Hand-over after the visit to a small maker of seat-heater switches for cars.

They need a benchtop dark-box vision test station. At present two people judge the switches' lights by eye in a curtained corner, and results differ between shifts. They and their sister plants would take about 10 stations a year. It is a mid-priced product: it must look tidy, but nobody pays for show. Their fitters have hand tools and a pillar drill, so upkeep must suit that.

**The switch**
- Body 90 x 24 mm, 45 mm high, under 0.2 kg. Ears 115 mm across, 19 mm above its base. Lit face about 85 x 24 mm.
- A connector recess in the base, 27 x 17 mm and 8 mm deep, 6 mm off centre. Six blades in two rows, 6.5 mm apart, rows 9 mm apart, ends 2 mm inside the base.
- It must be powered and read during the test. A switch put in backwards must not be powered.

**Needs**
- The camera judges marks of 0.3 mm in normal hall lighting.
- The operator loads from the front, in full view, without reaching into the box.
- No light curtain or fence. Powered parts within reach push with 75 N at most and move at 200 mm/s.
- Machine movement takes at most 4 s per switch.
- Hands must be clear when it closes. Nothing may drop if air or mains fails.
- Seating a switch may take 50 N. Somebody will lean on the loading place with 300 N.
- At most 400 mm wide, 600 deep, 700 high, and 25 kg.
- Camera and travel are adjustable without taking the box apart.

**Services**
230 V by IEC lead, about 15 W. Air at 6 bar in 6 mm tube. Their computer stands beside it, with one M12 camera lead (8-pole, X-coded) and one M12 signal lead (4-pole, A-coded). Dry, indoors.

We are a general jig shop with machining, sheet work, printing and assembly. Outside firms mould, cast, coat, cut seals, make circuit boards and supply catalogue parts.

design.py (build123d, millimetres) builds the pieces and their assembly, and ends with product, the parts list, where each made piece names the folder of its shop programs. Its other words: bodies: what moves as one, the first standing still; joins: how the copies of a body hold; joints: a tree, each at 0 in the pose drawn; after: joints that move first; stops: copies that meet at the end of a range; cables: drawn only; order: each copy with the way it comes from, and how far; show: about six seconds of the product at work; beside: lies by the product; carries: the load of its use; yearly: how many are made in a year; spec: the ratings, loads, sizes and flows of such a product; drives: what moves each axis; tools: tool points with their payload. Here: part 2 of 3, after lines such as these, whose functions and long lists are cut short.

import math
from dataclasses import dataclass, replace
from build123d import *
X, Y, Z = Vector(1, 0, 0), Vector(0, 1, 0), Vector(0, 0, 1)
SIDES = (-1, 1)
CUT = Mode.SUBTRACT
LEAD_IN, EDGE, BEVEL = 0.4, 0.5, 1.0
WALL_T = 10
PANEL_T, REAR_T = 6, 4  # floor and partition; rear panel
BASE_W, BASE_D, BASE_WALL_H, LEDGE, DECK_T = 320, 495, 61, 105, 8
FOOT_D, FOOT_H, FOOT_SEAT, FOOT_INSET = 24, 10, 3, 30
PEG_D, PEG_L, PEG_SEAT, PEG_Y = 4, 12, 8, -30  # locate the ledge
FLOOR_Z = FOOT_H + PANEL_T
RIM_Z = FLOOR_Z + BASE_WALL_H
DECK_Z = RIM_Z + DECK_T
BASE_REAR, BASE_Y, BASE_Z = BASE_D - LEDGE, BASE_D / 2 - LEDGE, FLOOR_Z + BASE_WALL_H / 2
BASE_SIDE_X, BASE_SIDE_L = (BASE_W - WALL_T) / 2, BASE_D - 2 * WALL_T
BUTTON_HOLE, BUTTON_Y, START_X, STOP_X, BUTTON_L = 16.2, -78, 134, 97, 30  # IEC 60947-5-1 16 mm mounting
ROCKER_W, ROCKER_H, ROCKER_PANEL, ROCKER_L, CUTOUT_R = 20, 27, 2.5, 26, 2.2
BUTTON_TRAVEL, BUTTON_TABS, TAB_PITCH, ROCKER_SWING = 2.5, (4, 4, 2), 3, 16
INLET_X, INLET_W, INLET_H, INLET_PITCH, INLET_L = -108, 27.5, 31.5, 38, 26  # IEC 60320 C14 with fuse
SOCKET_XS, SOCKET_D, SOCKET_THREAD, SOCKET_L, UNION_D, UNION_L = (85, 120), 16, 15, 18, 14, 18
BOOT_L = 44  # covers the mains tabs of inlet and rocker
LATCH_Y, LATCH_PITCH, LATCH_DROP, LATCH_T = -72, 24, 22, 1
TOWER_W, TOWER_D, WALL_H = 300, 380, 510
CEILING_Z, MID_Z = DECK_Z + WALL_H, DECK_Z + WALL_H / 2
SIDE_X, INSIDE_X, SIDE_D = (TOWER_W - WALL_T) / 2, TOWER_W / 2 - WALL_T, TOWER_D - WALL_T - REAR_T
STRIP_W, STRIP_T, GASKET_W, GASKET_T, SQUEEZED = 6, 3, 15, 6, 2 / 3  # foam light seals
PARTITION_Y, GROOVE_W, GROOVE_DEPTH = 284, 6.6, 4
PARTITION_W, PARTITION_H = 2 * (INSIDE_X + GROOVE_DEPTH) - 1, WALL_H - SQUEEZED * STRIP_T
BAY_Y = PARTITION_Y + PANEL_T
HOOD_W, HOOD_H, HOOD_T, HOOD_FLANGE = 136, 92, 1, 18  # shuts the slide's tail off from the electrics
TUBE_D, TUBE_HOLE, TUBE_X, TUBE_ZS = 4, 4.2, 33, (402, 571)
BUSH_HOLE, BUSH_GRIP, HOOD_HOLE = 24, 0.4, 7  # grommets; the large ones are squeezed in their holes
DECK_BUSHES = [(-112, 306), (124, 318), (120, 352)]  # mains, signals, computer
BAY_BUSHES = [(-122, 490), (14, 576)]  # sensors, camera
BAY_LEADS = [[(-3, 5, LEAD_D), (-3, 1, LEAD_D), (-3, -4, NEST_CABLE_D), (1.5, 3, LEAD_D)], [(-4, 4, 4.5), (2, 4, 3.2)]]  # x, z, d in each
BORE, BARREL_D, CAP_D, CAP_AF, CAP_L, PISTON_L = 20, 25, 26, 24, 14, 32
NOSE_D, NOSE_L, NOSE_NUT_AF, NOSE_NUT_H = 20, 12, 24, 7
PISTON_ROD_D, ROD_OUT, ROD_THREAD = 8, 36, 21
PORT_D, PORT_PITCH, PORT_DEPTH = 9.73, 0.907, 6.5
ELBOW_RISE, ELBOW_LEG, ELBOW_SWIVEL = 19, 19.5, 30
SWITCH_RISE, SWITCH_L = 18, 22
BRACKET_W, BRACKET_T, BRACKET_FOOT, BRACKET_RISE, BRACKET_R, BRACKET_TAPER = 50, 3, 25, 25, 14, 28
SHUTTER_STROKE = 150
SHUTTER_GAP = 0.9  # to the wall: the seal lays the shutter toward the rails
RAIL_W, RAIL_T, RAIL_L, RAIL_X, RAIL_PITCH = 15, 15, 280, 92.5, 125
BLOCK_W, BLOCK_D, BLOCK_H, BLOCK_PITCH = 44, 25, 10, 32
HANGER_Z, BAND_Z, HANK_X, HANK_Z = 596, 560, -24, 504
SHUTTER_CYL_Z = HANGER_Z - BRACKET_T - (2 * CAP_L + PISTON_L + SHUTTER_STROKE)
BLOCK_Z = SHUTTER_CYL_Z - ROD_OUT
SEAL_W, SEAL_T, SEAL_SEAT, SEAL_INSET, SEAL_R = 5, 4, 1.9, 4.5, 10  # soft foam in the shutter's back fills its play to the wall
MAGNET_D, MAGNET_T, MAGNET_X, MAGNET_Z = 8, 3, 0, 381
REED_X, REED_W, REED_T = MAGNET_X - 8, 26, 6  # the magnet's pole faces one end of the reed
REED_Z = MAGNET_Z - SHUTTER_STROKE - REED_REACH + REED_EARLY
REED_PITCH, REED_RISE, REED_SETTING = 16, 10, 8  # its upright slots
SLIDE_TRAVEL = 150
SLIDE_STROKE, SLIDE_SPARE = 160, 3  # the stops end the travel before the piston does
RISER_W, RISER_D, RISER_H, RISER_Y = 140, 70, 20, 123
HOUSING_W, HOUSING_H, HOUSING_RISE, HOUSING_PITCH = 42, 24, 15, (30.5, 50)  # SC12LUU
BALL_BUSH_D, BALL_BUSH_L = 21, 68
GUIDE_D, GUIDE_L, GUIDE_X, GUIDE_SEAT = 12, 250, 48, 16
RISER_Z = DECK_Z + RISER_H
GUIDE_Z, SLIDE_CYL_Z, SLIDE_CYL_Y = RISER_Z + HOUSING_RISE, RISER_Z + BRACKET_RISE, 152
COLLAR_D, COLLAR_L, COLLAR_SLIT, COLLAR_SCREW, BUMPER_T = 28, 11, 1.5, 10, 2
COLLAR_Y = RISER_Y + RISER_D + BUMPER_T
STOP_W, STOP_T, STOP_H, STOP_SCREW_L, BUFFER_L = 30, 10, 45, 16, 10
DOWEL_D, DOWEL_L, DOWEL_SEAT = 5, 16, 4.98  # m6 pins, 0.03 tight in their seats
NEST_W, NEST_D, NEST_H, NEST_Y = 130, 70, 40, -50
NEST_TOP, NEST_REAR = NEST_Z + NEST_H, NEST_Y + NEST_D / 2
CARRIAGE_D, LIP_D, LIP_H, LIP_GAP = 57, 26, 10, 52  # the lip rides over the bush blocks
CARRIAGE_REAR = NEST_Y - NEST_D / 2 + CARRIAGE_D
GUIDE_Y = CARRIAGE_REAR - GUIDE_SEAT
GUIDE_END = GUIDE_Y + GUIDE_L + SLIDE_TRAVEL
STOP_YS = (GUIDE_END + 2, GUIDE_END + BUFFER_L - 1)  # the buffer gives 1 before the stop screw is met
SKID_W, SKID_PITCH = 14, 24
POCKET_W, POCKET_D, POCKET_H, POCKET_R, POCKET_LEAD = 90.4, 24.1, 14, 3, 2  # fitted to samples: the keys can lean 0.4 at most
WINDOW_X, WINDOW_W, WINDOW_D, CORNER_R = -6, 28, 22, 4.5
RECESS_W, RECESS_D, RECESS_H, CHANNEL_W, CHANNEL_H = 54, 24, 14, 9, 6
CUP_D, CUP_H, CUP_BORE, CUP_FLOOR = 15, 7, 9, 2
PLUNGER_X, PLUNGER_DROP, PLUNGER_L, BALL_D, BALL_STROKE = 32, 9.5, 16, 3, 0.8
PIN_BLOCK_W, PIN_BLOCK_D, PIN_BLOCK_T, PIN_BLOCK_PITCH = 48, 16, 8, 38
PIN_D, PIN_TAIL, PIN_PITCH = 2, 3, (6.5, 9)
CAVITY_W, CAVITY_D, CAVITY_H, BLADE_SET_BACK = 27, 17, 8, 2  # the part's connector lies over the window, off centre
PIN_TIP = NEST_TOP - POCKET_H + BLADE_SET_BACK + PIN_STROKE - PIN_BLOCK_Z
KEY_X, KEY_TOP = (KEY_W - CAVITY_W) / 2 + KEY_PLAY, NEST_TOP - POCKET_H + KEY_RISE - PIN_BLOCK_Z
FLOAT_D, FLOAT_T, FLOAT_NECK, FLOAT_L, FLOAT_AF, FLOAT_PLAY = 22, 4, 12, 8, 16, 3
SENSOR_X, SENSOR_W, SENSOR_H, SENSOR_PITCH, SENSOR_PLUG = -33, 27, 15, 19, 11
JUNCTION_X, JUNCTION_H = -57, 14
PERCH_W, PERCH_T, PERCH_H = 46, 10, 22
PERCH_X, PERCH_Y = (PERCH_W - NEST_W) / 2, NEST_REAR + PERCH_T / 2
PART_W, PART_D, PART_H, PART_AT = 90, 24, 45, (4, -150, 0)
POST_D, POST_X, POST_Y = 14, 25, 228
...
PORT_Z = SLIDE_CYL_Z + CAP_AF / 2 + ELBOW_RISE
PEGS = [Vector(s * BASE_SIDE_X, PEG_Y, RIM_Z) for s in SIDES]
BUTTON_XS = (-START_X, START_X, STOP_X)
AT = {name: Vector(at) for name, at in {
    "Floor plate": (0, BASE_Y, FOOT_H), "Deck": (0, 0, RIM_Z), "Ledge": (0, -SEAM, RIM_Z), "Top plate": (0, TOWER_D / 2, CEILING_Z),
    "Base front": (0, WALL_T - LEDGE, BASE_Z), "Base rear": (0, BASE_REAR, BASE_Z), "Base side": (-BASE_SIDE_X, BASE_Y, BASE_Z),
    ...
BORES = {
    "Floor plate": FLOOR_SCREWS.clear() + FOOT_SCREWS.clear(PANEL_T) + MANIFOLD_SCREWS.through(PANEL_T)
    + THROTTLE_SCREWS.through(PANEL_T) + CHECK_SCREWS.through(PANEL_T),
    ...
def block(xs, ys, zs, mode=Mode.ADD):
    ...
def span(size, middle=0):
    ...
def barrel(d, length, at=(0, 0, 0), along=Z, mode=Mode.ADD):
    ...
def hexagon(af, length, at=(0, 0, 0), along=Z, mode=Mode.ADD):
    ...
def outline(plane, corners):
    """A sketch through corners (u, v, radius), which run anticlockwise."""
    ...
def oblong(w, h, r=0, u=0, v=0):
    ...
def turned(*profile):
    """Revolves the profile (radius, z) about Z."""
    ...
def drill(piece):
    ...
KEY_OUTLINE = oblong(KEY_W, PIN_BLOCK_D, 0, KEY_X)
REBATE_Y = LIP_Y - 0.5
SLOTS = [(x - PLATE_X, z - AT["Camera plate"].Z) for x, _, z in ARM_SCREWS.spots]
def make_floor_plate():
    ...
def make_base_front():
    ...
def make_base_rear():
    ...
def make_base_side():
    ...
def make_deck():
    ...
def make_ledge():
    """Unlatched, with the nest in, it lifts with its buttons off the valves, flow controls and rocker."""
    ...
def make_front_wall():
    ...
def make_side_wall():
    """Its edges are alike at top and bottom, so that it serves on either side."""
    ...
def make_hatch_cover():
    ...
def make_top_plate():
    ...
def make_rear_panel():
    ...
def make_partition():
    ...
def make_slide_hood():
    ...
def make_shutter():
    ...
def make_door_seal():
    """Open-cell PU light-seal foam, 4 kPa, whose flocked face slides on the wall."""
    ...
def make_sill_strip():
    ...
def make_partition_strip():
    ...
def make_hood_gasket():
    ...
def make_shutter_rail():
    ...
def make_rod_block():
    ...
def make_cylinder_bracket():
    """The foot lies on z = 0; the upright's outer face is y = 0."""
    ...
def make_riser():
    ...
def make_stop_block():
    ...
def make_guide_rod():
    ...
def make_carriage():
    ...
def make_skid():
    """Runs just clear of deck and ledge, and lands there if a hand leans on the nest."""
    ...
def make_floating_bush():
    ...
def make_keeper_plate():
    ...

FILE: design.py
def make_nest():
    with BuildPart() as nest:
        extrude(outline(Plane.XY, oblong(NEST_W, NEST_D)), NEST_H)
        chamfer(nest.edges().group_by(Axis.Z)[-1], BEVEL)
        extrude(outline(Plane.XY.offset(NEST_H), oblong(POCKET_W, POCKET_D, POCKET_R)), -POCKET_H, mode=CUT)
        chamfer(nest.faces().sort_by(Axis.Z)[-1].inner_wires()[0].edges(), POCKET_LEAD)
        extrude(outline(Plane.XY, oblong(WINDOW_W, WINDOW_D, CORNER_R, WINDOW_X)), NEST_H, mode=CUT)
        extrude(outline(Plane.XY, oblong(RECESS_W, RECESS_D, CORNER_R, WINDOW_X)), RECESS_H, mode=CUT)
        block(span(NEST_W), (REBATE_Y, NEST_D / 2), (0, LIP_H), CUT)
        block((-NEST_W / 2, WINDOW_X), span(CHANNEL_W), (0, CHANNEL_H), CUT)
        drill("Nest")
    return nest.part


def make_nest_cup():
    """Spreads the load of a nest screw over the acetal."""
    with BuildPart() as cup:
        barrel(CUP_D, CUP_H)
        fillet(cup.edges().sort_by(Axis.Z)[-1], 2 * BEVEL)
        with Locations((0, 0, CUP_H)):
            CounterBoreHole(CLEARANCE[5] / 2, CUP_BORE / 2, CUP_H - CUP_FLOOR)
    return cup.part


def make_pin_block():
    with BuildPart() as part:
        extrude(outline(Plane.XY, oblong(PIN_BLOCK_W, PIN_BLOCK_D)), PIN_BLOCK_T)
        extrude(outline(Plane.XY, KEY_OUTLINE), KEY_TOP)
        chamfer(part.edges().group_by(Axis.Z)[-1], EDGE)
        drill("Pin block")
    return part.part


def make_sensor_bracket():
    with BuildPart() as bracket:
        extrude(outline(Plane.XZ, oblong(PERCH_W, PERCH_H)), PERCH_T)
        drill("Sensor bracket")
    return bracket.part


def make_camera_post():
    with BuildPart() as post:
        barrel(POST_D, POST_L)
        chamfer(post.edges().filter_by(GeomType.CIRCLE), EDGE)
        for s in SIDES:
            block((s * POST_AF / 2, s * POST_D), span(POST_D), (0, POST_FLATS), CUT)
        drill("Camera post")
    return post.part


def make_camera_arm():
    with BuildPart() as arm:
        block(span(ARM_W), (-ARM_REACH, ARM_TAIL), (0, ARM_T))
        block(span(ARM_SLIT), (0, ARM_TAIL), (0, ARM_T), CUT)
        drill("Camera arm")
    return arm.part


def make_camera_plate():
    with BuildPart() as plate:
        with BuildSketch(Plane.XZ):
            RectangleRounded(PLATE_W, PLATE_H, PLATE_R)
            with Locations(*SLOTS):
                SlotOverall(SLOT_L, SLOT_W, rotation=90, mode=CUT)
        extrude(amount=PLATE_T)
        drill("Camera plate")
    return plate.part


def make_control_board():
    with BuildPart() as board:
        with BuildSketch():
            Rectangle(BOARD_W, BOARD_H)
            with Locations(*BOARD_HOLES):
                Circle(BOARD_HOLE / 2, mode=CUT)
        extrude(amount=BOARD_T)
    return board.part


# ---------------------------------------------------------------- standard parts
def make_cap_screw(m, length):
    r, head = m / 2, HEAD_D[m] / 2
    with BuildPart() as screw:
        turned((0, -length), (0.76 * r, -length), (r, 0.12 * m - length), (r, 0), (head, 0), (head, 0.9 * m), (head - 0.1 * m, m), (0, m))
        hexagon(KEY[m], 0.55 * m, (0, 0, m), -Z, CUT)
    return screw.part


def make_button_screw(m, length):
    r, head, high = m / 2, 0.95 * m, 0.55 * m
    with BuildPart() as screw:
        with BuildSketch(Plane.XZ):
            with BuildLine():
                Polyline((0.4 * m, high), (0, high), (0, -length), (r, -length), (r, 0), (head, 0), (head, 0.08 * m))
                RadiusArc((head, 0.08 * m), (0.4 * m, high), -1.2 * m)
            make_face()
        revolve(axis=Axis.Z)
        hexagon(0.62 * m, 0.35 * m, (0, 0, high), -Z, CUT)
    return screw.part


def make_nut(m, af, height):
    corner = af / math.sqrt(3)
    drop = (corner - af / 2) * math.tan(math.radians(30))
    with BuildPart() as nut:
        turned((m / 2, 0), (af / 2 - 0.1, 0), (corner + 0.1, drop), (corner + 0.1, height - drop), (af / 2 - 0.1, height), (m / 2, height))
        hexagon(af, height, mode=Mode.INTERSECT)
    return nut.part


def make_washer(bore, d, t):
    with BuildPart() as washer:
        barrel(d, t)
        Hole(bore / 2)
    return washer.part


def make_pin(d, length):
    with BuildPart() as pin:
        barrel(d, length)
        chamfer(pin.edges().filter_by(GeomType.CIRCLE), min(EDGE, length / 15))
    return pin.part


def make_stop_screw():
    with BuildPart() as screw:
        barrel(6, STOP_SCREW_L, along=-Z)
        chamfer(screw.edges().sort_by(Axis.Z)[0], 0.7)
        hexagon(3, 2.7, along=-Z, mode=CUT)
    return screw.part


# ---------------------------------------------------------------- bought units: air
def body_length(stroke):
    return 2 * CAP_L + PISTON_L + stroke


def ports(stroke):
    return -CAP_L / 2, CAP_L / 2 - body_length(stroke)


def make_cylinder(stroke, boss):
    """The origin is the front shoulder; the rod points along +z and the ports along +x."""
    length, cap, tube, nose = body_length(stroke), CAP_D / 2, BARREL_D / 2, NOSE_D / 2
    with BuildPart() as body:
        turned((0, NOSE_L), (nose - BEVEL, NOSE_L), (nose, NOSE_L - BEVEL), (nose, 0), (cap - EDGE, 0), (cap, -EDGE), (cap, -CAP_L), (0, -CAP_L))
        barrel(CAP_D, CAP_L, (0, 0, -length))
        block(span(CAP_AF), span(CAP_AF), (-length, NOSE_L), Mode.INTERSECT)
        barrel(2 * tube, length - 2 * CAP_L, (0, 0, -CAP_L), -Z)
        if boss:
            barrel(NOSE_D, NOSE_L, (0, 0, -length), -Z)
            chamfer(body.edges().sort_by(Axis.Z)[0], BEVEL)
        barrel(BORE, length - 2 * CAP_L, (0, 0, -CAP_L), -Z, CUT)
        barrel(PISTON_ROD_D + 0.06, NOSE_L + CAP_L, (0, 0, -CAP_L), Z, CUT)
        for z, inward in zip(ports(stroke), (-Z, Z)):
            barrel(PORT_D, PORT_DEPTH, (CAP_AF / 2, 0, z), -X, CUT)
            barrel(2, CAP_L / 2, (CAP_AF / 2 - PORT_DEPTH + 0.3, 0, z), inward, CUT)
    return body.part


def make_piston_rod(stroke):
    """Drawn fully in, about the cylinder's origin."""
    rear = CAP_L - body_length(stroke)
    with BuildPart() as rod:
        barrel(PISTON_ROD_D, ROD_OUT - rear, (0, 0, rear))
        chamfer(rod.edges().sort_by(Axis.Z)[-1], BEVEL)
        barrel(BORE - 0.06, PISTON_L, (0, 0, rear))
    return rod.part


def make_elbow_stud():
    with BuildPart() as stud:
        barrel(PORT_D, 9, (0, 0, -5))
        hexagon(10.5, 5, (0, 0, 4))
        barrel(6.04, 6, (0, 0, 9))
        Hole(1.5)
    return stud.part


def make_elbow_body():
    corner = (0, 0, ELBOW_RISE)
    with BuildPart() as elbow:
        barrel(9, ELBOW_RISE - 4, (0, 0, 9))
        fillet(elbow.edges().sort_by(Axis.Z)[-1], BEVEL)
        barrel(7.6, 7, corner, X)
        barrel(9.5, ELBOW_LEG - 9.5, (7, 0, ELBOW_RISE), X)
        barrel(6, 6, (0, 0, 9), Z, CUT)
        barrel(3, ELBOW_RISE, corner, -Z, CUT)
        barrel(TUBE_D, ELBOW_LEG, (-2, 0, ELBOW_RISE), X, CUT)
    return elbow.part


def make_release_ring():
    with BuildPart() as ring:
        barrel(7, 1, (ELBOW_LEG - 2.5, 0, ELBOW_RISE), X)
        barrel(9.5, 1.5, (ELBOW_LEG - 1.5, 0, ELBOW_RISE), X)
        barrel(TUBE_D, ELBOW_LEG, (0, 0, ELBOW_RISE), X, CUT)
    return ring.part


def make_cylinder_switch():
    """Lies on the +x side of the barrel, whose axis is z; the lead leaves along +z."""
    with BuildPart() as switch:
        block((11, SWITCH_RISE + 6), span(10), (-5, SWITCH_L))
        block((SWITCH_RISE + 5, SWITCH_RISE + 6), span(10), span(7), CUT)
        barrel(BARREL_D, SWITCH_L + 5, (0, 0, -5), Z, CUT)
    return switch.part


def make_switch_band():
    top = SWITCH_RISE + 5
    with BuildPart() as band:
        for grow, mode in ((0.4, Mode.ADD), (0, CUT)):
            r, half = BARREL_D / 2 + grow, 5 + grow
            with BuildSketch():
                with BuildLine():
                    ThreePointArc((r / 3, -r * math.sqrt(8) / 3), (-r, 0), (r / 3, r * math.sqrt(8) / 3))
                    Polyline((r / 3, r * math.sqrt(8) / 3), (top + grow, half), (top + grow, -half), (r / 3, -r * math.sqrt(8) / 3))
                make_face()
            extrude(amount=2.5, both=True, mode=mode)
        block((top, top + 4), span(11), span(7))
        barrel(3, 4, (top + 4, 0, 0), X)
        barrel(6, 2, (top + 8, 0, 0), X)
        block((top + 9, top + 10), span(0.8), span(6), CUT)
    return band.part


def make_manifold():
    with BuildPart() as manifold:
        block(span(MANIFOLD_W), span(MANIFOLD_D), (0, MANIFOLD_H))
        for x, way, tube in [(x, -Y, TUBE_D) for x in AIR_XS] + [(0, Y, 6)]:
            mouth = Vector(x, 0, AIR_RISE) + way * (MANIFOLD_D / 2)
            barrel(tube + 6, FITTING_L, mouth, way)
            barrel(tube, FITTING_L, mouth, way, CUT)
        for s in SIDES:
            barrel(PORT_D, PORT_DEPTH, (s * VALVE_X, MANIFOLD_D / 2, AIR_RISE), -Y, CUT)
            with Locations((s * MANIFOLD_PITCH / 2, 0, MANIFOLD_H)):
                CounterBoreHole(CLEARANCE[3] / 2, COUNTERBORE[3] / 2, MANIFOLD_SCREWS.sunk)
        for x, y in VALVE_SPOTS:
            barrel(3, 7, (x, y, MANIFOLD_H), -Z, CUT)
    return manifold.part


def make_valve():
    with BuildPart() as valve:
        block(span(18), span(56), (0, VALVE_H))
        block(span(15), span(VALVE_L), (2, VALVE_H - 1))
        for x, y in VALVE_HOLES:
            barrel(CLEARANCE[3], VALVE_H, (x, y, 0), Z, CUT)
        for y in span(70):
            barrel(5, 2, (0, y, VALVE_H - 1))
    return valve.part


def make_silencer():
    with BuildPart() as silencer:
        turned((0, -5), (PORT_D / 2, -5), (PORT_D / 2, 4), (3.5, 18), (0, 18))
        hexagon(12, 4)
    return silencer.part


def make_flow_control():
    with BuildPart() as valve:
        block(span(10), span(22), (0, 14))
        barrel(9, THROTTLE_L, (0, -THROTTLE_L / 2, AIR_RISE), Y)
        block((0, THROTTLE_EAR + 3.5), span(8), (0, THROTTLE_SCREWS.grip))
        barrel(4, 6, (0, 0, 14))
        barrel(8, 5, (0, 0, 20))
        barrel(TUBE_D, THROTTLE_L, (0, -THROTTLE_L / 2, AIR_RISE), Y, CUT)
        barrel(CLEARANCE[3], THROTTLE_SCREWS.grip, (THROTTLE_EAR, 0, 0), Z, CUT)
    return valve.part


def make_check_valve():
    """Sits in the shutter's lifting line; the closing line passes through it and pilots it open. Its button lets the held air out."""
    with BuildPart() as valve:
        block(span(32), span(28), (0, CHECK_H))
        barrel(6, 6, (0, 0, CHECK_H))
        for x in span(LANE):
            barrel(9, CHECK_L, (x, -CHECK_L / 2, AIR_RISE), Y)
            barrel(TUBE_D, CHECK_L, (x, -CHECK_L / 2, AIR_RISE), Y, CUT)
        for y in span(CHECK_PITCH):
            barrel(CLEARANCE[3], CHECK_H, (0, y, 0), Z, CUT)
    return valve.part


def make_filter_regulator():
    """The origin is the middle of the body; air passes from +x to -x."""
    with BuildPart() as unit:
        turned((0, -72), (3, -72), (3, -64), (9, -62), (13, -54), (13, 26), (10, 26), (10, 30), (12, 30), (11, 48), (0, 48))
        Box(30, 30, 30)
        block(span(30), (-REGULATOR_OUT, -15), (8, 15))
        block(span(REGULATOR_PITCH + 36), (-REGULATOR_OUT, REGULATOR_T - REGULATOR_OUT), (8, 30))
        barrel(26, 10, (0, 15, 0), Y)
        barrel(12, FITTING_L, (-15, 0, 0), -X)
        barrel(6, 30 + FITTING_L, (15, 0, 0), -X, CUT)
        barrel(PORT_D, PORT_DEPTH, (15, 0, 0), -X, CUT)
        for x, _, z in REGULATOR_SCREWS.spots + REGULATOR_EARTH.spots:
            barrel(CLEARANCE[4], REGULATOR_T, (x - REGULATOR_X, -REGULATOR_OUT, z - REGULATOR_Z), Y, CUT)
    return unit.part


def make_shut_off_valve():
    with BuildPart() as valve:
        barrel(PORT_D, 5, along=-Z)
        hexagon(14, 6)
        barrel(13, 40)
        barrel(11, 16, (0, 0, 20), X)
        block((16, 22), span(5), span(22, 20))
        barrel(6, 45, (0, 0, -5), Z, CUT)
    return valve.part


def make_bulkhead_union():
    with BuildPart() as union:
        barrel(14, UNION_L, along=-Z)
        hexagon(17, 4)
        barrel(12, FITTING_L)
        Hole(3)
    return union.part


# ---------------------------------------------------------------- bought units: mechanics
def make_bush_block():
    with BuildPart() as housing:
        block(span(HOUSING_W), span(RISER_D), (0, HOUSING_H))
        chamfer(housing.edges().filter_by(Axis.Y).group_by(Axis.Z)[-1], BEVEL)
        barrel(26, RISER_D, (0, -RISER_D / 2, HOUSING_RISE), Y)
        barrel(BALL_BUSH_D, BALL_BUSH_L, (0, -BALL_BUSH_L / 2, HOUSING_RISE), Y, CUT)
        barrel(BALL_BUSH_D - 1.5, RISER_D, (0, -RISER_D / 2, HOUSING_RISE), Y, CUT)
        with GridLocations(*HOUSING_PITCH, 2, 2):
            Hole(4.3 / 2)
    return housing.part


def make_ball_bush():
    with BuildPart() as bush:
        barrel(BALL_BUSH_D, BALL_BUSH_L, (0, -BALL_BUSH_L / 2, 0), Y)
        barrel(GUIDE_D + 0.04, BALL_BUSH_L, (0, -BALL_BUSH_L / 2, 0), Y, CUT)
        for s in SIDES:
            barrel(17, EDGE, (0, s * BALL_BUSH_L / 2, 0), -Y * s, CUT)
    return bush.part


def make_collar():
    seat = (COLLAR_SCREW, COLLAR_L / 2, COLLAR_SCREWS.grip - COLLAR_SLIT / 2)
    with BuildPart() as collar:
        barrel(COLLAR_D, COLLAR_L, along=Y)
        barrel(GUIDE_D + 0.02, COLLAR_L, along=Y, mode=CUT)
        block((0, COLLAR_D / 2), (0, COLLAR_L), span(COLLAR_SLIT), CUT)
        barrel(COUNTERBORE[4], COLLAR_D / 2, seat, Z, CUT)
        barrel(CLEARANCE[4], COLLAR_SCREWS.grip, seat, -Z, CUT)
        barrel(4, COLLAR_D, seat, -Z, CUT)
    return collar.part


def make_buffer():
    with BuildPart() as buffer:
        turned((0, -STOP_T), (3, -STOP_T), (3, 0), (6, 0), (5, BUFFER_L), (0, BUFFER_L))
    return buffer.part


def make_ball_plunger():
    with BuildPart() as plunger:
        barrel(5, PLUNGER_L, along=-Z)
        with Locations((0, 0, BALL_STROKE - BALL_D / 2)):
            Sphere(BALL_D / 2)
        hexagon(2.5, 2.5, (0, 0, -PLUNGER_L), Z, CUT)
    return plunger.part


def make_foot():
    with BuildPart() as foot:
        turned((2.7, FOOT_H), (2.7, FOOT_H - FOOT_SEAT), (5.5, FOOT_H - FOOT_SEAT), (5.5, 0), (FOOT_D / 2 - 2, 0), (FOOT_D / 2, FOOT_H))
    return foot.part


def make_latch():
    """Shut, past its dead centre. The origin lies on the seam under the ledge, and +x points outward."""
    with BuildPart() as latch:
        extrude(outline(Plane.YZ, oblong(LATCH_PITCH + 8, 14, 3, 0, -LATCH_DROP)), LATCH_T)
        extrude(outline(Plane.XZ, [(LATCH_T, -30, 0), (3.5, -34, 0), (5, -44, 0), (6.5, -44, 0), (5.5, -32, 0), (5.5, -8, 3), (LATCH_T, -8, 0)]), 6, both=True)
        with BuildLine():
            loop = FilletPolyline((4, -5, -20), (4, -7.5, -20), (4, -7.5, 5), (4, 7.5, 5), (4, 7.5, -20), (4, 5, -20), radius=1.4)
        with BuildSketch(Plane(loop @ 0, z_dir=loop % 0)):
            Circle(1)
        sweep()
        for y in span(LATCH_PITCH):
            barrel(CLEARANCE[3], LATCH_T, (0, y, -LATCH_DROP), X, CUT)
    return latch.part


def make_latch_hook():
    with BuildPart() as hook:
        extrude(outline(Plane.YZ, oblong(LATCH_PITCH + 8, DECK_T - 1, 3, 0, DECK_T / 2)), LATCH_T)
        extrude(outline(Plane.XZ, [(LATCH_T, 2, 0), (7, 2, 2), (7, 7, 0), (5.2, 7, 0), (5.2, 4, 0), (LATCH_T, 4, 0)]), 4.5, both=True)
        for y in span(LATCH_PITCH):
            barrel(CLEARANCE[3], LATCH_T, (0, y, DECK_T / 2), X, CUT)
    return hook.part


# ---------------------------------------------------------------- bought units: electrics and optics
def make_button_body(tabs):
    with BuildPart() as button:
        turned((0, 6 - BUTTON_L), (7, 6 - BUTTON_L), (7, -14), (8, -14), (8, 0), (9.5, 0), (9.5, 5.5), (8.8, 6.5), (8, 6.5),
               (8, 3 - BUTTON_TRAVEL), (0, 3 - BUTTON_TRAVEL))
        for x in row(0, TAB_PITCH, tabs):
            block(span(0.6, x), span(2.8), (-BUTTON_L, 6 - BUTTON_L))
    return button.part


def make_button_cap():
    with BuildPart() as cap:
        barrel(15.8, 4.5, (0, 0, 3))
        fillet(cap.edges().sort_by(Axis.Z)[-1], BEVEL)
    return cap.part


ROCKER_TABS = [(x, z) for z in span(12) for x in span(10)]


def make_rocker_frame():
    """The panel's face is z = 0."""
    with BuildPart() as frame:
        extrude(outline(Plane.XY, oblong(ROCKER_W + 3, ROCKER_H + 3, 1)), 2)
        extrude(outline(Plane.XY, oblong(ROCKER_W - 0.2, ROCKER_H - 0.2, CUTOUT_R)), 7 - ROCKER_L)
        catch, root = ROCKER_H / 2 + 0.5, -ROCKER_PANEL
        extrude(outline(Plane.YZ, [(1 - catch, root - 6, 0), (catch - 1, root - 6, 0), (catch, root, 0), (-catch, root, 0)]), 4, both=True)
        block(span(17.2), span(25.2), (-5, 2), CUT)
        for x, y in ROCKER_TABS:
            block(span(4.8, x), span(0.8, y), (-ROCKER_L, 7 - ROCKER_L))
    return frame.part


def make_rocker():
    with BuildPart() as rocker:
        extrude(outline(Plane.YZ, [(-12, -1, 0), (12, -1, 0), (11.5, 6.5, 0.8), (0, 3.5, 20), (-12, 3, 0.8)]), 8.5, both=True)
    return rocker.part


INLET_TABS = [(-7, -6), (7, -6), (0, 6)]


def make_mains_inlet():
    with BuildPart() as inlet:
        extrude(outline(Plane.XY, oblong(INLET_PITCH + 9, INLET_H + 3, 5)), INLET_SCREWS.grip)
        extrude(outline(Plane.XY, oblong(INLET_W - 0.5, INLET_H - 0.5, CUTOUT_R)), 7 - INLET_L)
        extrude(outline(Plane.XY.offset(3), [(-12, -3, 1), (12, -3, 1), (12, 8, 0), (7, 13, 0), (-7, 13, 0), (-12, 8, 0)]), -17, mode=CUT)
        block(span(22), (-13, -6), (2, 3), CUT)
        for x, y in INLET_TABS:
            block(span(4.8, x), span(0.8, y), (-INLET_L, 7 - INLET_L))
            block(span(2, x), span(4, 5 + y / 3), (-14, 0))
        for x in span(INLET_PITCH):
            barrel(CLEARANCE[3], INLET_SCREWS.grip, (x, 0, 0), Z, CUT)
    return inlet.part


def make_boot(w, h):
    """Over a body of that size, about the origin of inlet or rocker."""
    with BuildPart() as boot:
        extrude(outline(Plane.XY.offset(-BOOT_L), oblong(w + 2, h + 2, CUTOUT_R + 1)), BOOT_L - WALL_T)
        extrude(outline(Plane.XY.offset(1 - BOOT_L), oblong(w, h, CUTOUT_R)), BOOT_L, mode=CUT)
        barrel(7, 1, (0, 0, -BOOT_L), Z, CUT)
    return boot.part


def make_earth_lug():
    with BuildPart() as lug:
        barrel(8, LUG_T)
        block((0, 8), span(3), (0, LUG_T))
        barrel(3.8, 8, LUG_END, -X)
        barrel(4.3, LUG_T, mode=CUT)
    return lug.part


def make_panel_socket():
    with BuildPart() as socket:
        barrel(SOCKET_D, SOCKET_THREAD, along=-Z)
        barrel(12, SOCKET_L + 13, (0, 0, -SOCKET_L))
        hexagon(19, 4)
        barrel(9, 8, (0, 0, 13), -Z, CUT)
    return socket.part


def make_cable_bush(wall, leads):
    """A lip lies on each face of the wall; leads are its openings (x, z, d)."""
    r = (BUSH_HOLE + BUSH_GRIP) / 2
    with BuildPart() as bush:
        turned((0, -wall - 2), (r - 0.5, -wall - 2), (r + 0.8, -wall), (r, -wall), (r, 0), (r + 2, 0), (r + 2, 2), (0, 2))
        for x, z, d in leads:
            barrel(d, wall + 4, (x, -z, 2), -Z, CUT)
    return bush.part


def make_hood_grommet():
    r, bore, t = HOOD_HOLE / 2, TUBE_HOLE / 2, HOOD_T
    with BuildPart() as grommet:
        turned((bore, -t - 2), (r - 0.5, -t - 2), (r + 0.6, -t), (r, -t), (r, 0), (r + 1.5, 0), (r + 1.5, 1.5), (bore, 1.5))
    return grommet.part


def make_saddle():
    """Stands on z = 0; cables pass along y."""
    with BuildPart() as saddle:
        block(span(22), span(20), (0, 2))
        extrude(outline(Plane.XZ, oblong(22, 23, 3, 0, 11.5)), 2.5, both=True)
        extrude(outline(Plane.XZ, oblong(19, 19.5, 2, 0, 11.75)), 2.5, both=True, mode=CUT)
        block(span(1), span(5), (20, 23), CUT)
        barrel(CLEARANCE[3], 2, mode=CUT)
    return saddle.part


def make_reed_sensor():
    """The reed lies along x, at z = 0."""
    with BuildPart() as sensor:
        block(span(REED_W), (0, REED_T), span(5.5))
        block(span(REED_W), (0, REED_SCREWS.grip), (0, REED_RISE + REED_SETTING))
        with BuildSketch(Plane.XZ):
            with Locations(*[(x, REED_RISE) for x in span(REED_PITCH)]):
                SlotCenterToCenter(REED_SETTING, CLEARANCE[3], rotation=90)
        extrude(amount=-REED_T, mode=CUT)
    return sensor.part


def make_presence_sensor():
    with BuildPart() as sensor:
        block(span(SENSOR_W), span(PERCH_T), (0, SENSOR_H))
        block(span(12), span(PERCH_T), (SENSOR_H, SENSOR_H + 2))
        block(span(12), (-PERCH_T / 2, 2 - PERCH_T / 2), (3, 9), CUT)
        for x in span(SENSOR_PITCH):
            barrel(CLEARANCE[3], SENSOR_H, (x, 0, 0), Z, CUT)
    return sensor.part


def make_sensor_plug():
    with BuildPart() as plug:
        block(span(9), span(5), (2, 5))
        block(span(12), span(6), (5, SENSOR_PLUG))
    return plug.part


def make_junction():
    with BuildPart() as plug:
        block(span(16), span(PERCH_T), (0, JUNCTION_H))
        chamfer(plug.edges().filter_by(Axis.Z), BEVEL)
        barrel(CLEARANCE[3], JUNCTION_H, (JUNCTION_SCREWS.spots[0][0] - JUNCTION_X, 0, 0), Z, CUT)
    return plug.part


def make_spring_pin():
    """The receptacle's ring is pushed right through the pin block, and its collar takes the probing force. The flat head bears on a blade's end."""
    r, top, tip = PIN_D / 2 + 0.01, PIN_BLOCK_T, PIN_TIP
    with BuildPart() as pin:
        turned((0, -PIN_TAIL), (0.6, -PIN_TAIL), (0.6, -1.2), (r + 0.07, -0.3), (r + 0.07, 0), (r, 0),
               (r, top), (1.3, top), (1.3, tip - 8), (0.6, tip - 8), (0.6, tip - 3), (1.5, tip - 3), (1.5, tip), (0, tip))
    return pin.part


def make_mounting_rail():
    """Lies on y = 0 along x."""
    with BuildPart() as rail:
        block(span(DIN_L), (0, 7.5), span(27))
        block(span(DIN_L), (6.5, 7.5), span(35))
        block(span(DIN_L), (1, 7.5), span(25), CUT)
        for x in span(DIN_PITCH):
            barrel(CLEARANCE[4], 1, (x, 0, 0), Y, CUT)
    return rail.part


def make_rail_unit(width, height, depth):
    """A supply, a terminal or an end clamp with its rail clip, about the rail's origin."""
    with BuildPart() as unit:
        block(span(width), (4, depth - 10), span(height))
        block(span(width), (4, depth), span(height / 2))
        block(span(width), (6.5, 7.5), span(35), CUT)
        block(span(width), (4, 6.5), span(33.8), CUT)
    return unit.part


def make_spacer():
    with BuildPart() as spacer:
        hexagon(5.5, SPACER_H)
        barrel(3, PANEL_T, along=-Z)
        barrel(3, 6, (0, 0, SPACER_H), -Z, CUT)
    return spacer.part

def make_camera():
    """The C-mount flange is z = 0."""
    with BuildPart() as camera:
        extrude(outline(Plane.XY, oblong(CAMERA_W, CAMERA_W, 2)), CAMERA_H)
        block(span(15), span(12), (CAMERA_H, CAMERA_H + 14))
        barrel(25.4, 6, mode=CUT)
        for x, z in CAMERA_HOLES:
            barrel(3, 5, (x, CAMERA_W / 2, z), -Y, CUT)
    return camera.part


def make_lens():
    with BuildPart() as lens:
        turned((0, 4), (12.7, 4), (12.7, 0), (14, 0), (14, -6), (15, -6), (15, -14), (14, -14), (14, -18), (15, -18),
               (15, -LENS_L), (13.5, -LENS_L), (13.5, 5 - LENS_L), (0, 5 - LENS_L))
        for z in (-10, -24):
            barrel(3.5, 6, (0, -14, z), -Y)
    return lens.part


def make_ring_light():
    with BuildPart() as light:
        turned((12, 4), (13.5, 4), (13.5, 0), (LIGHT_D / 2, 0), (LIGHT_D / 2, -LIGHT_H), (LIGHT_D / 2 - 2, -LIGHT_H), (16, -7), (12, -2))
    return light.part


def make_tested_switch():
    with BuildPart() as switch:
        extrude(outline(Plane.XY, oblong(PART_W, PART_D, 3)), 27)
        extrude(outline(Plane.XY.offset(19), oblong(115, 18, 2)), 3)
        block(span(10), span(16), (27, 34))
        for x in span(47):
            block(span(34, x), span(22), (27, 31))
            loft([outline(Plane.XY.offset(31), oblong(38, 24, 3, x)), outline(Plane.XY.offset(PART_H), oblong(29, 20, 4, x))])
            barrel(6, 1.5, (x, -11, 29), -Y)
        with GridLocations(101, 7, 2, 2):
            Hole(1.8)
        block(span(CAVITY_W, WINDOW_X), span(CAVITY_D), (0, CAVITY_H), CUT)
        for p in PINS:
            block(span(1.5, p.X), span(0.6, p.Y - NEST_Y), (BLADE_SET_BACK, CAVITY_H))
    return switch.part


# ---------------------------------------------------------------- places
SHUTTER_CYL = stand((0, -BRACKET_RISE, SHUTTER_CYL_Z), -Z, -X)
SLIDE_CYL = stand((0, SLIDE_CYL_Y, SLIDE_CYL_Z), -Y, Z)
SWIVELLED = Vector(0, math.sin(math.radians(ELBOW_SWIVEL)), -math.cos(math.radians(ELBOW_SWIVEL)))
ELBOWS = ([stand((-CAP_AF / 2, -BRACKET_RISE, SHUTTER_CYL_Z - z), -X, leg) for z, leg in zip(ports(SHUTTER_STROKE), (Z, SWIVELLED))]
          + [stand((0, SLIDE_CYL_Y - z, SLIDE_CYL_Z + CAP_AF / 2), Z, X) for z in ports(SLIDE_STROKE)])
MOUTHS = [(place * Pos(ELBOW_LEG, 0, ELBOW_RISE)).position for place in ELBOWS]
CHAMBERS = [(joint, place, z) for joint, place, stroke in (("shutter", SHUTTER_CYL, SHUTTER_STROKE), ("slide", SLIDE_CYL, SLIDE_STROKE))
            for z in (-CAP_L - 4, CAP_L + 4 - body_length(stroke))]
PISTON_Y = SLIDE_CYL_Y + body_length(SLIDE_STROKE) - CAP_L - SLIDE_SPARE - PISTON_L / 2  # with the nest in
SWITCHES = [stand((0, -BRACKET_RISE, BAND_Z), -Z, -X), stand((0, PISTON_Y - SLIDE_TRAVEL - 7, SLIDE_CYL_Z), Y, Z), stand((0, PISTON_Y + 7, SLIDE_CYL_Z), -Y, Z)]
TAILS = [(place * Pos(SWITCH_RISE, 0, SWITCH_L)).position for place in SWITCHES]
BUTTONS = [Pos(x, BUTTON_Y, DECK_Z) for x in BUTTON_XS]
LATCHES = [stand((s * BASE_W / 2, LATCH_Y, RIM_Z), Z, X * s) for s in SIDES]
ROCKER, INLET = stand((0, -LEDGE, BASE_Z), -Y), stand((INLET_X, BASE_REAR, BASE_Z), Y, -X)
LOOM_X, LOOM_Z, LOOP_Y, LOOP_Z = -125, BAY_BUSHES[0][1], 170, 330
FLOOR_SADDLES, HELD_Z = (45, 320), FLOOR_Z + 17
SADDLES = ([stand((*TOP_SADDLE, CEILING_Z), -Z), stand((-INSIDE_X, LOOP_Y, LOOP_Z + 10), X)]
           + [stand((-INSIDE_X, y, LOOM_Z), X, Z) for y in (80, 230)] + [stand((102, WALL_T, z), Y) for z in (200, 360)]
           + [stand((LOOM_X, WALL_T, 360), Y)] + [stand((s * (BASE_W / 2 - WALL_T), y, BASE_Z), -X * s, Z) for s in SIDES for y in (140, 220)]
           + [stand((DECK_BUSHES[0][0], BAY_Y, 130), Y)] + [stand((INSIDE_X, y, z), -X) for y, z in ((DECK_BUSHES[1][1], 220), (356, 220), (356, 430))]
           + [Pos(0, y, FLOOR_Z) for y in FLOOR_SADDLES])
SADDLE_WALLS = ["Top plate-1", *["Side wall-1"] * 3, *["Front wall-1"] * 3, *["Base side-1"] * 2, *["Base side-2"] * 2, "Partition-1",
                *["Side wall-2"] * 3, *["Floor plate-1"] * 2]
SLEEVES = [stand(HANGER_EARTH.spots[0], Y, -X), stand(REGULATOR_EARTH.spots[0], -Y, -Z)]
LUGS = [stand(RISER_EARTH.spots[0], Z, Y), SLEEVES[0] * Pos(0, 0, SLEEVE_LS[0]), stand(HOOD_EARTH.spots[0], -X, Z), SLEEVES[1] * Pos(0, 0, SLEEVE_LS[1])]
FLOAT_Y = CARRIAGE_REAR - FLOAT_T
TO_RIGHT, ACROSS = Rot(0, 180, 0), Rot(0, 0, -90)

if __name__ == "__main__":
    base_side, side_wall, rail, bracket = make_base_side(), make_side_wall(), make_shutter_rail(), make_cylinder_bracket()
    stop_block, guide_rod, skid, cup = make_stop_block(), make_guide_rod(), make_skid(), make_nest_cup()
    nose_nut, rod_nut, dowel = make_nut(NOSE_D, NOSE_NUT_AF, NOSE_NUT_H), make_nut(8, 13, 4), make_pin(DOWEL_D, DOWEL_L)
    cable_bush, terminal = make_cable_bush(DECK_T, [(0, 0, BUSH_HOLE - 4)]), make_rail_unit(6.2, TERMINAL_H, 56)
    gasket, cover, nut = make_hood_gasket(), make_hatch_cover(), make_nut(4, 7, 3.2)
    assembly = Compound(children=[
        Pos(AT["Floor plate"]) * make_floor_plate(),  # Floor plate-1
        Pos(AT["Base front"]) * make_base_front(),  # Base front-1
        Pos(AT["Base rear"]) * make_base_rear(),  # Base rear-1
        *[Pos(s * BASE_SIDE_X, BASE_Y, BASE_Z) * base_side for s in SIDES],  # Base side
        Pos(AT["Deck"]) * make_deck(),  # Deck-1
        Pos(AT["Ledge"]) * make_ledge(),  # Ledge-1
        *[Pos(p - Z * PEG_SEAT) * make_pin(PEG_D, PEG_L) for p in PEGS],  # Ledge pin
        Pos(AT["Front wall"]) * make_front_wall(),  # Front wall-1
        Pos(AT["Side wall"]) * side_wall,  # Side wall-1
        Pos(AT["Side wall"] + X * 2 * SIDE_X) * TO_RIGHT * side_wall,  # Side wall-2
        Pos(HATCHES[0]) * cover,  # Hatch cover-1
        Pos(HATCHES[1]) * TO_RIGHT * cover,  # Hatch cover-2
        Pos(AT["Top plate"]) * make_top_plate(),  # Top plate-1
        Pos(AT["Rear panel"]) * make_rear_panel(),  # Rear panel-1
        Pos(AT["Partition"]) * make_partition(),  # Partition-1
        Pos(AT["Slide hood"]) * make_slide_hood(),  # Slide hood-1
        *[Pos(0, y, DECK_Z) * gasket for y in (BAY_Y + GASKET_T, TOWER_D - REAR_T)],  # Hood gasket
        Pos(0, PARTITION_Y + PANEL_T / 2, DECK_Z + PARTITION_H) * make_partition_strip(),  # Partition strip-1
        *[Pos(x, y, 0) * make_foot() for x, y in FEET],  # Foot
        *[Pos(x, y, FLOOR_Z) * make_nut(5, 8, 6.2) for x, y in FEET],  # Foot nut
        *[place * make_latch() for place in LATCHES],  # Latch
        *[place * make_latch_hook() for place in LATCHES],  # Latch hook
        Pos(AT["Shutter"]) * make_shutter(),  # Shutter-1
        Pos(AT["Shutter"] - Vector(0, STRIP_W / 2, STRIP_T)) * make_sill_strip(),  # Sill strip-1
        Pos(AT["Shutter"] + Y * (SEAL_T - SEAL_SEAT)) * make_door_seal(),  # Door seal-1
        stand((MAGNET_X, -SHUTTER_GAP - SEAL_SEAT, MAGNET_Z), -Y) * make_pin(MAGNET_D, MAGNET_T),  # Magnet-1
        Pos(AT["Shutter rail"]) * rail,  # Shutter rail-1
        Pos(AT["Shutter rail"] + X * (2 * RAIL_X - RAIL_W)) * TO_RIGHT * rail,  # Shutter rail-2
        Pos(AT["Rod block"]) * make_rod_block(),  # Rod block-1
        stand((0, 0, HANGER_Z), -Y) * bracket,  # Cylinder bracket-1
        Pos(0, SLIDE_CYL_Y, RISER_Z) * bracket,  # Cylinder bracket-2
        SHUTTER_CYL * make_cylinder(SHUTTER_STROKE, boss=True),  # Shutter cylinder-1
        SHUTTER_CYL * make_piston_rod(SHUTTER_STROKE),  # Shutter piston rod-1
        SLIDE_CYL * make_cylinder(SLIDE_STROKE, boss=False),  # Slide cylinder-1
        SLIDE_CYL * Pos(0, 0, SLIDE_TRAVEL + SLIDE_SPARE) * make_piston_rod(SLIDE_STROKE),  # Slide piston rod-1
        stand((0, -BRACKET_RISE, HANGER_Z), Z, Y) * nose_nut,  # Nose nut-1
        stand((0, SLIDE_CYL_Y - BRACKET_T, SLIDE_CYL_Z), -Y) * nose_nut,  # Nose nut-2
        Pos(0, -BRACKET_RISE, BLOCK_Z + BLOCK_H) * rod_nut,  # Rod nut-1
        stand((0, FLOAT_Y + FLOAT_L, SLIDE_CYL_Z), Y) * rod_nut,  # Rod nut-2
        *[place * make_elbow_stud() for place in ELBOWS],  # Elbow stud
        *[place * make_elbow_body() for place in ELBOWS],  # Elbow body
        *[place * make_release_ring() for place in ELBOWS],  # Release ring
        *[place * make_cylinder_switch() for place in SWITCHES],  # Cylinder switch
        *[place * make_switch_band() for place in SWITCHES],  # Switch band
        Pos(REED_X, WALL_T, REED_Z) * make_reed_sensor(),  # Reed sensor-1
        Pos(AT["Riser"]) * make_riser(),  # Riser-1
        *[Pos(p - Z * DOWEL_L / 2) * dowel for p in RISER_DOWELS + NEST_DOWELS],  # Dowel
        *[Pos(s * GUIDE_X, RISER_MID, RISER_Z) * make_bush_block() for s in SIDES],  # Bush block
        *[Pos(s * GUIDE_X, RISER_MID, GUIDE_Z) * make_ball_bush() for s in SIDES],  # Ball bush
        *[Pos(s * GUIDE_X, GUIDE_Y, GUIDE_Z) * guide_rod for s in SIDES],  # Guide rod
        *[Pos(s * GUIDE_X, COLLAR_Y, GUIDE_Z) * make_collar() for s in SIDES],  # Collar
        *[stand((s * GUIDE_X, COLLAR_Y, GUIDE_Z), -Y) * make_washer(GUIDE_D + 1, COLLAR_D - 2, BUMPER_T) for s in SIDES],  # Collar bumper
        *[Pos(s * GUIDE_X, y + STOP_T, DECK_Z + STOP_H / 2) * stop_block for s, y in zip(SIDES, STOP_YS)],  # Stop block
        stand((-GUIDE_X, GUIDE_END + STOP_SCREW_L, GUIDE_Z), Y) * make_stop_screw(),  # Stop screw-1
        stand((-GUIDE_X, STOP_YS[0] + STOP_T, GUIDE_Z), Y) * make_nut(6, 10, 3),  # Stop nut-1
        stand((GUIDE_X, STOP_YS[1], GUIDE_Z), -Y) * make_buffer(),  # Buffer-1
        Pos(AT["Carriage"]) * make_carriage(),  # Carriage-1
        *[Pos(AT["Skid"] + X * x) * skid for x in (0, NEST_W - SKID_W)],  # Skid
        stand((0, FLOAT_Y, SLIDE_CYL_Z), Y) * make_floating_bush(),  # Floating bush-1
        Pos(AT["Keeper plate"]) * make_keeper_plate(),  # Keeper plate-1
        Pos(AT["Nest"]) * make_nest(),  # Nest-1
        *[Pos(x, y, NEST_TOP) * cup for x, y in CUPS],  # Nest cup
        *[stand(p + way * (out - BALL_STROKE), way) * make_ball_plunger() for p, way, out in PLUNGERS],  # Ball plunger
        Pos(AT["Pin block"]) * make_pin_block(),  # Pin block-1
        *[Pos(p) * make_spring_pin() for p in PINS],  # Test probe
        Pos(AT["Sensor bracket"]) * make_sensor_bracket(),  # Sensor bracket-1
        Pos(SENSOR_X, PERCH_Y, NEST_TOP) * make_presence_sensor(),  # Presence sensor-1
        Pos(SENSOR_X, PERCH_Y, NEST_TOP + SENSOR_H) * make_sensor_plug(),  # Sensor plug-1
        Pos(JUNCTION_X, PERCH_Y, NEST_TOP) * make_junction(),  # Junction-1
        Pos(AT["Camera post"]) * make_camera_post(),  # Camera post-1
        Pos(POST_X, POST_Y, CEILING_Z + WALL_T) * make_washer(6.4, 12, 1.6),  # Post washer-1
        stand((POST_X, POST_Y, RIM_Z), -Z) * make_washer(6.4, 12, 1.6),  # Post washer-2
        Pos(AT["Camera arm"]) * make_camera_arm(),  # Camera arm-1
        Pos(AT["Camera plate"]) * make_camera_plate(),  # Camera plate-1
        *[stand((x, PLATE_Y, z), -Y) * make_washer(4.3, 9, 0.8) for x, _, z in ARM_SCREWS.spots],  # Arm washer
        Pos(0, CAMERA_Y, CAMERA_Z) * make_camera(),  # Camera-1
        Pos(0, CAMERA_Y, CAMERA_Z) * make_lens(),  # Lens-1
        Pos(0, CAMERA_Y, CAMERA_Z - LENS_L) * make_ring_light(),  # Ring light-1
        *[place * make_button_body(BUTTON_TABS[0]) for place in BUTTONS[:2]],  # Start button
        *[place * make_button_cap() for place in BUTTONS[:2]],  # Start cap
        BUTTONS[2] * make_button_body(BUTTON_TABS[2]),  # Stop button-1
        BUTTONS[2] * make_button_cap(),  # Stop cap-1
        *[stand((x, BUTTON_Y, RIM_Z), -Z) * make_nut(16, 19, 3) for x in BUTTON_XS],  # Button nut
        ROCKER * make_rocker_frame(),  # Rocker frame-1
        ROCKER * make_rocker(),  # Rocker-1
        ROCKER * make_boot(ROCKER_W - 0.2, ROCKER_H - 0.2),  # Rocker boot-1
        INLET * make_mains_inlet(),  # Mains inlet-1
        INLET * make_boot(INLET_W - 0.5, INLET_H - 0.5),  # Inlet boot-1
        stand((SOCKET_XS[0], BASE_REAR, BASE_Z), Y) * make_panel_socket(),  # Panel socket-1
        stand((SOCKET_XS[1], BASE_REAR, BASE_Z), Y) * make_panel_socket(),  # Signal socket-1
        stand((0, BASE_REAR, BASE_Z), Y) * make_bulkhead_union(),  # Bulkhead union-1
        *[stand((x, BASE_REAR - WALL_T, BASE_Z), -Y) * make_nut(SOCKET_D, 19, 3) for x in SOCKET_XS],  # Socket nut
        stand((0, BASE_REAR - WALL_T, BASE_Z), -Y) * make_nut(UNION_D, 17, 4),  # Union nut-1
        Pos(MANIFOLD_X, MANIFOLD_Y, FLOOR_Z) * ACROSS * make_manifold(),  # Manifold-1
        *[Pos(MANIFOLD_X, MANIFOLD_Y - s * VALVE_X, FLOOR_Z + MANIFOLD_H) * ACROSS * make_valve() for s in SIDES],  # Valve
        *[stand((MANIFOLD_X + MANIFOLD_D / 2, MANIFOLD_Y - s * VALVE_X, FLOOR_Z + AIR_RISE), X) * make_silencer() for s in SIDES],  # Silencer
        *[Pos(THROTTLE_X, y, FLOOR_Z) * ACROSS * make_flow_control() for y in LANES],  # Flow control
        Pos(CHECK_X, CHECK_Y, FLOOR_Z) * ACROSS * make_check_valve(),  # Check valve-1
        Pos(REGULATOR_X, TOWER_D + REGULATOR_OUT, REGULATOR_Z) * make_filter_regulator(),  # Filter regulator-1
        *[stand(spot, -Y) * nut for spot in REGULATOR_SCREWS.spots],  # Regulator nut
        stand((REGULATOR_X + 15, TOWER_D + REGULATOR_OUT, REGULATOR_Z), X, Y) * make_shut_off_valve(),  # Shutoff valve-1
        Pos(DIN_X, BAY_Y, DIN_Z) * make_mounting_rail(),  # Mounting rail-1
        Pos(SUPPLY_24_X, BAY_Y, DIN_Z) * make_rail_unit(52.5, SUPPLY_H, 58.5),  # Main supply-1
        Pos(SUPPLY_12_X, BAY_Y, DIN_Z) * make_rail_unit(17.5, SUPPLY_H, 58.5),  # Part supply-1
        *[Pos(x, BAY_Y, DIN_Z) * terminal for x in TERMINAL_XS],  # Terminal
        *[Pos(x, BAY_Y, DIN_Z) * terminal for x in EARTH_XS],  # Earth terminal
        *[Pos(x, BAY_Y, DIN_Z) * make_rail_unit(6, 45, 35) for x in END_CLAMP_XS],  # End clamp
        *[stand(spot, -Y) * nut for spot in DIN_SCREWS.spots],  # Mounting rail nut
        *[place * make_earth_lug() for place in LUGS],  # Earth lug
        *[place * Pos(0, 0, LUG_T) * make_washer(4.3, 9, LOCK_WASHER_T) for place in LUGS[1:]],  # Earth washer
        *[place * Pos(0, 0, LUG_T + LOCK_WASHER_T) * nut for place in LUGS[1:]],  # Earth nut
        SLEEVES[0] * make_washer(4.3, SLEEVE_D, SLEEVE_LS[0]),  # Shutter earth sleeve-1
        SLEEVES[1] * make_washer(4.3, SLEEVE_D, SLEEVE_LS[1]),  # Regulator earth sleeve-1
        SLEEVES[1] * Pos(0, 0, -REGULATOR_EARTH.grip) * make_washer(4.3, 8, LOCK_WASHER_T),  # Toothed washer-1
        *[stand((x, BAY_Y, z), Y) * make_spacer() for x, _, z in BOARD_SCREWS.spots],  # Spacer
        stand((0, BAY_Y + SPACER_H, BOARD_Z), Y, -X) * make_control_board(),  # Control board-1
        *[Pos(x, y, DECK_Z) * cable_bush for x, y in DECK_BUSHES],  # Grommet
        stand((BAY_BUSHES[0][0], BAY_Y, BAY_BUSHES[0][1]), Y) * make_cable_bush(PANEL_T, BAY_LEADS[0]),  # Lower grommet-1
        stand((BAY_BUSHES[1][0], BAY_Y, BAY_BUSHES[1][1]), Y) * make_cable_bush(PANEL_T, BAY_LEADS[1]),  # Upper grommet-1
        stand((-GUIDE_X, TOWER_D, GUIDE_Z), Y) * make_cable_bush(REAR_T, []),  # Rear plug-1
        *[stand(b.at, -b.into) * make_hood_grommet() for b in BORES["Slide hood"] if b.d == HOOD_HOLE],  # Hood grommet
        *[place * make_saddle() for place in SADDLES],  # Cable saddle
        stand((*TOP_SADDLE, CEILING_Z - 2), -Z) * make_nut(3, 5.5, 4),  # Saddle nut-1
        Pos(PART_AT) * make_tested_switch(),  # Tested switch-1
        *FLOOR_SCREWS.fitted(),  # Floor screw
        *FOOT_SCREWS.fitted(),  # Foot screw
        *FRONT_SCREWS.fitted(),  # Base front screw
        *BACK_SCREWS.fitted(),  # Base rear screw
        *DECK_SCREWS.fitted(),  # Deck screw
        *LATCH_SCREWS[0].fitted(),  # Left latch screw
        *LATCH_SCREWS[1].fitted(),  # Right latch screw
        *HOOK_SCREWS[0].fitted(),  # Left hook screw
        *HOOK_SCREWS[1].fitted(),  # Right hook screw
        *INLET_SCREWS.fitted(),  # Inlet screw
        *MANIFOLD_SCREWS.fitted(),  # Manifold screw
        *VALVE_SCREWS.fitted(),  # Valve screw
        *THROTTLE_SCREWS.fitted(),  # Flow control screw
        *CHECK_SCREWS.fitted(),  # Check valve screw
        *TOWER_SCREWS.fitted(),  # Tower screw
        *WALL_SCREWS.fitted(),  # Wall screw
        *TOP_SCREWS.fitted(),  # Top screw
        *PANEL_SCREWS.fitted(),  # Panel screw
        *COVER_SCREWS[0].fitted(),  # Left cover screw
        *COVER_SCREWS[1].fitted(),  # Right cover screw
        *RAIL_SCREWS.fitted(),  # Rail screw
        *BLOCK_SCREWS.fitted(),  # Rod block screw
        *HANGER_SCREWS.fitted(),  # Hanger screw
        *REED_SCREWS.fitted(),  # Reed sensor screw
        *RISER_SCREWS.fitted(),  # Riser screw
        *HOUSING_SCREWS.fitted(),  # Bush block screw
        *BRACKET_SCREWS.fitted(),  # Bracket screw
        *STOP_SCREWS.fitted(),  # Stop block screw
        *GUIDE_SCREWS.fitted(),  # Guide rod screw
        *SKID_SCREWS.fitted(),  # Skid screw
        *KEEPER_SCREWS.fitted(),  # Keeper screw
        *NEST_SCREWS[0].fitted(),  # Nest front screw
        *NEST_SCREWS[1].fitted(),  # Nest rear screw
        *PIN_SCREWS.fitted(),  # Pin block screw
        *PERCH_SCREWS.fitted(),  # Sensor bracket screw
        *SENSOR_SCREWS.fitted(),  # Sensor screw
        *JUNCTION_SCREWS.fitted(),  # Junction screw
        *POST_FOOT_SCREWS.fitted(),  # Post foot screw
        *POST_TOP_SCREWS.fitted(),  # Post top screw
        *CLAMP_SCREWS.fitted(),  # Clamp screw
        *ARM_SCREWS.fitted(),  # Arm screw
        *CAMERA_SCREWS.fitted(),  # Camera screw
        *SADDLE_SCREWS.fitted(),  # Saddle screw
        *HOOD_SCREWS.fitted(),  # Hood screw
        *DIN_SCREWS.fitted(),  # Mounting rail screw
        *BOARD_SCREWS.fitted(),  # Board screw
        *REGULATOR_SCREWS.fitted(),  # Regulator screw
        *COLLAR_SCREWS.fitted(),  # Collar screw
        *RISER_EARTH.fitted(),  # Slide earth screw
        *HANGER_EARTH.fitted(),  # Shutter earth screw
        *HOOD_EARTH.fitted(),  # Hood earth screw
        *REGULATOR_EARTH.fitted(),  # Regulator earth screw
    ])


# ---------------------------------------------------------------- cables and tubes
def point(at, way, body="frame"):
    return [body, [round(v, 2) for v in Vector(at)], [round(v, 3) for v in Vector(way).normalized()]]


def run(d, *corners, body="frame"):
    """Straight runs from corner to corner, with bends of a good three diameters' radius."""
    corners = [Vector(c) for c in corners]
    ways = [(b - a).normalized() for a, b in zip(corners, corners[1:])]
    spots = [(corners[0], ways[0])]
    for corner, before, after in zip(corners[1:], ways, ways[1:]):
        back = 3.1 * d * math.tan(math.radians(before.get_angle(after)) / 2)
        spots += [(corner - before * back, before), (corner + after * back, after)]
    spots.append((corners[-1], ways[-1]))
    return [point(p, way, body) for k, (p, way) in enumerate(spots) if k == 0 or (p - spots[k - 1][0]).dot(way) > 0.3]


def cable(d, colour, through):
    return {"d": d, "finish": f"{colour} plastic", "through": through}


def laid(d, colour, *corners, body="frame"):
    return cable(d, colour, run(d, *corners, body=body))

def to_header(name, x, y, z):
    """From a corner in the bay across to a header of the board, and into its plug."""
    u, v = HEADERS[name]
    return [(x, y, z), (-u, y, z), (-u, y, BOARD_Z + v), (-u, BAY_Y + SPACER_H + BOARD_T, BOARD_Z + v)]


def air_tubes():
    """The four lanes close the shutter, lift it, push the nest out and pull it in."""
    z, (near, far) = FLOOR_Z + AIR_RISE, span(CHECK_L, CHECK_X)
    inlet, outlet, port = THROTTLE_X + THROTTLE_L / 2, THROTTLE_X - THROTTLE_L / 2, MANIFOLD_X - MANIFOLD_D / 2 - FITTING_L
    under = [[(outlet, y, z), (outlet - 16 - 6 * k, y, z), (outlet - 16 - 6 * k, hole[1], z), (*hole, z)] for k, (y, hole) in enumerate(zip(LANES, DECK_TUBES))]
    upper, lower = (run(TUBE_D, *under[k], (*DECK_TUBES[k], high), (TUBE_X, DECK_TUBES[k][1], high), (TUBE_X, 0, high))
                    for k, high in enumerate(reversed(TUBE_ZS)))
    out = TOWER_D + REGULATOR_OUT
    return [
        laid(6, "blue", (REGULATOR_X - 15 - FITTING_L, out, REGULATOR_Z), (0, out, REGULATOR_Z), (0, out + 22, BASE_Z), (0, BASE_REAR + FITTING_L, BASE_Z)),
        laid(6, "blue", (0, BASE_REAR - UNION_L, BASE_Z), (0, 360, BASE_Z), (0, FLOOR_SADDLES[1] + 8, HELD_Z), (0, 295, HELD_Z), (130, 150, z), (130, MANIFOLD_Y, z),
             (MANIFOLD_X + MANIFOLD_D / 2 + FITTING_L, MANIFOLD_Y, z)),
        *[laid(TUBE_D, "black", (start, y, z), (end, y, z)) for y in LANES[:2] for start, end in ((port, far), (near, inlet))],
        *[laid(TUBE_D, "black", (port, y, z), (inlet, y, z)) for y in LANES[2:]],
        cable(TUBE_D, "black", upper + [point((22, -12, 565), (-1, 0, -0.5)), point((0, -7, 558), (-1, 0.1, -0.15)),
                                        point((-17, -8, 557), (-1, -0.1, 0.1)), point(MOUTHS[1], -SWIVELLED)]),
        cable(TUBE_D, "black", lower + [point((22, -12, 409), (-1, 0, 0.5)), point((0, -8, 415), (-1, 0, 0.25)),
                                        point((-21, -17, 420), (-1, -0.7, 0)), point(MOUTHS[0], -Z)]),
        laid(TUBE_D, "black", *under[2], (*DECK_TUBES[2], PORT_Z), (DECK_TUBES[2][0], 210, PORT_Z), (50, 260, PORT_Z), (50, MOUTHS[3].Y, PORT_Z), MOUTHS[3]),
        laid(TUBE_D, "black", *under[3], (*DECK_TUBES[3], PORT_Z), (DECK_TUBES[3][0], MOUTHS[2].Y, PORT_Z), MOUTHS[2])]


def sheathed(d, corners, cores):
    """A mains cable from inside a boot up to the bay, and the two tails of each core (colour, tab, terminal)."""
    first, last = Vector(corners[0]), Vector(corners[-1])
    way = (Vector(corners[1]) - first).normalized()
    cables = [laid(d, "grey", *corners)]
    for colour, tab, terminal in cores:
        x, _, z = (Vector(tab) - first) / 5
        cables += [cable(2, colour, [point(tab, way), point(first + Vector(x, 0, z), way)]),
                   cable(2, colour, [point(last + Vector(x, -z, 0), Z), point(terminal, Z)])]
    return cables
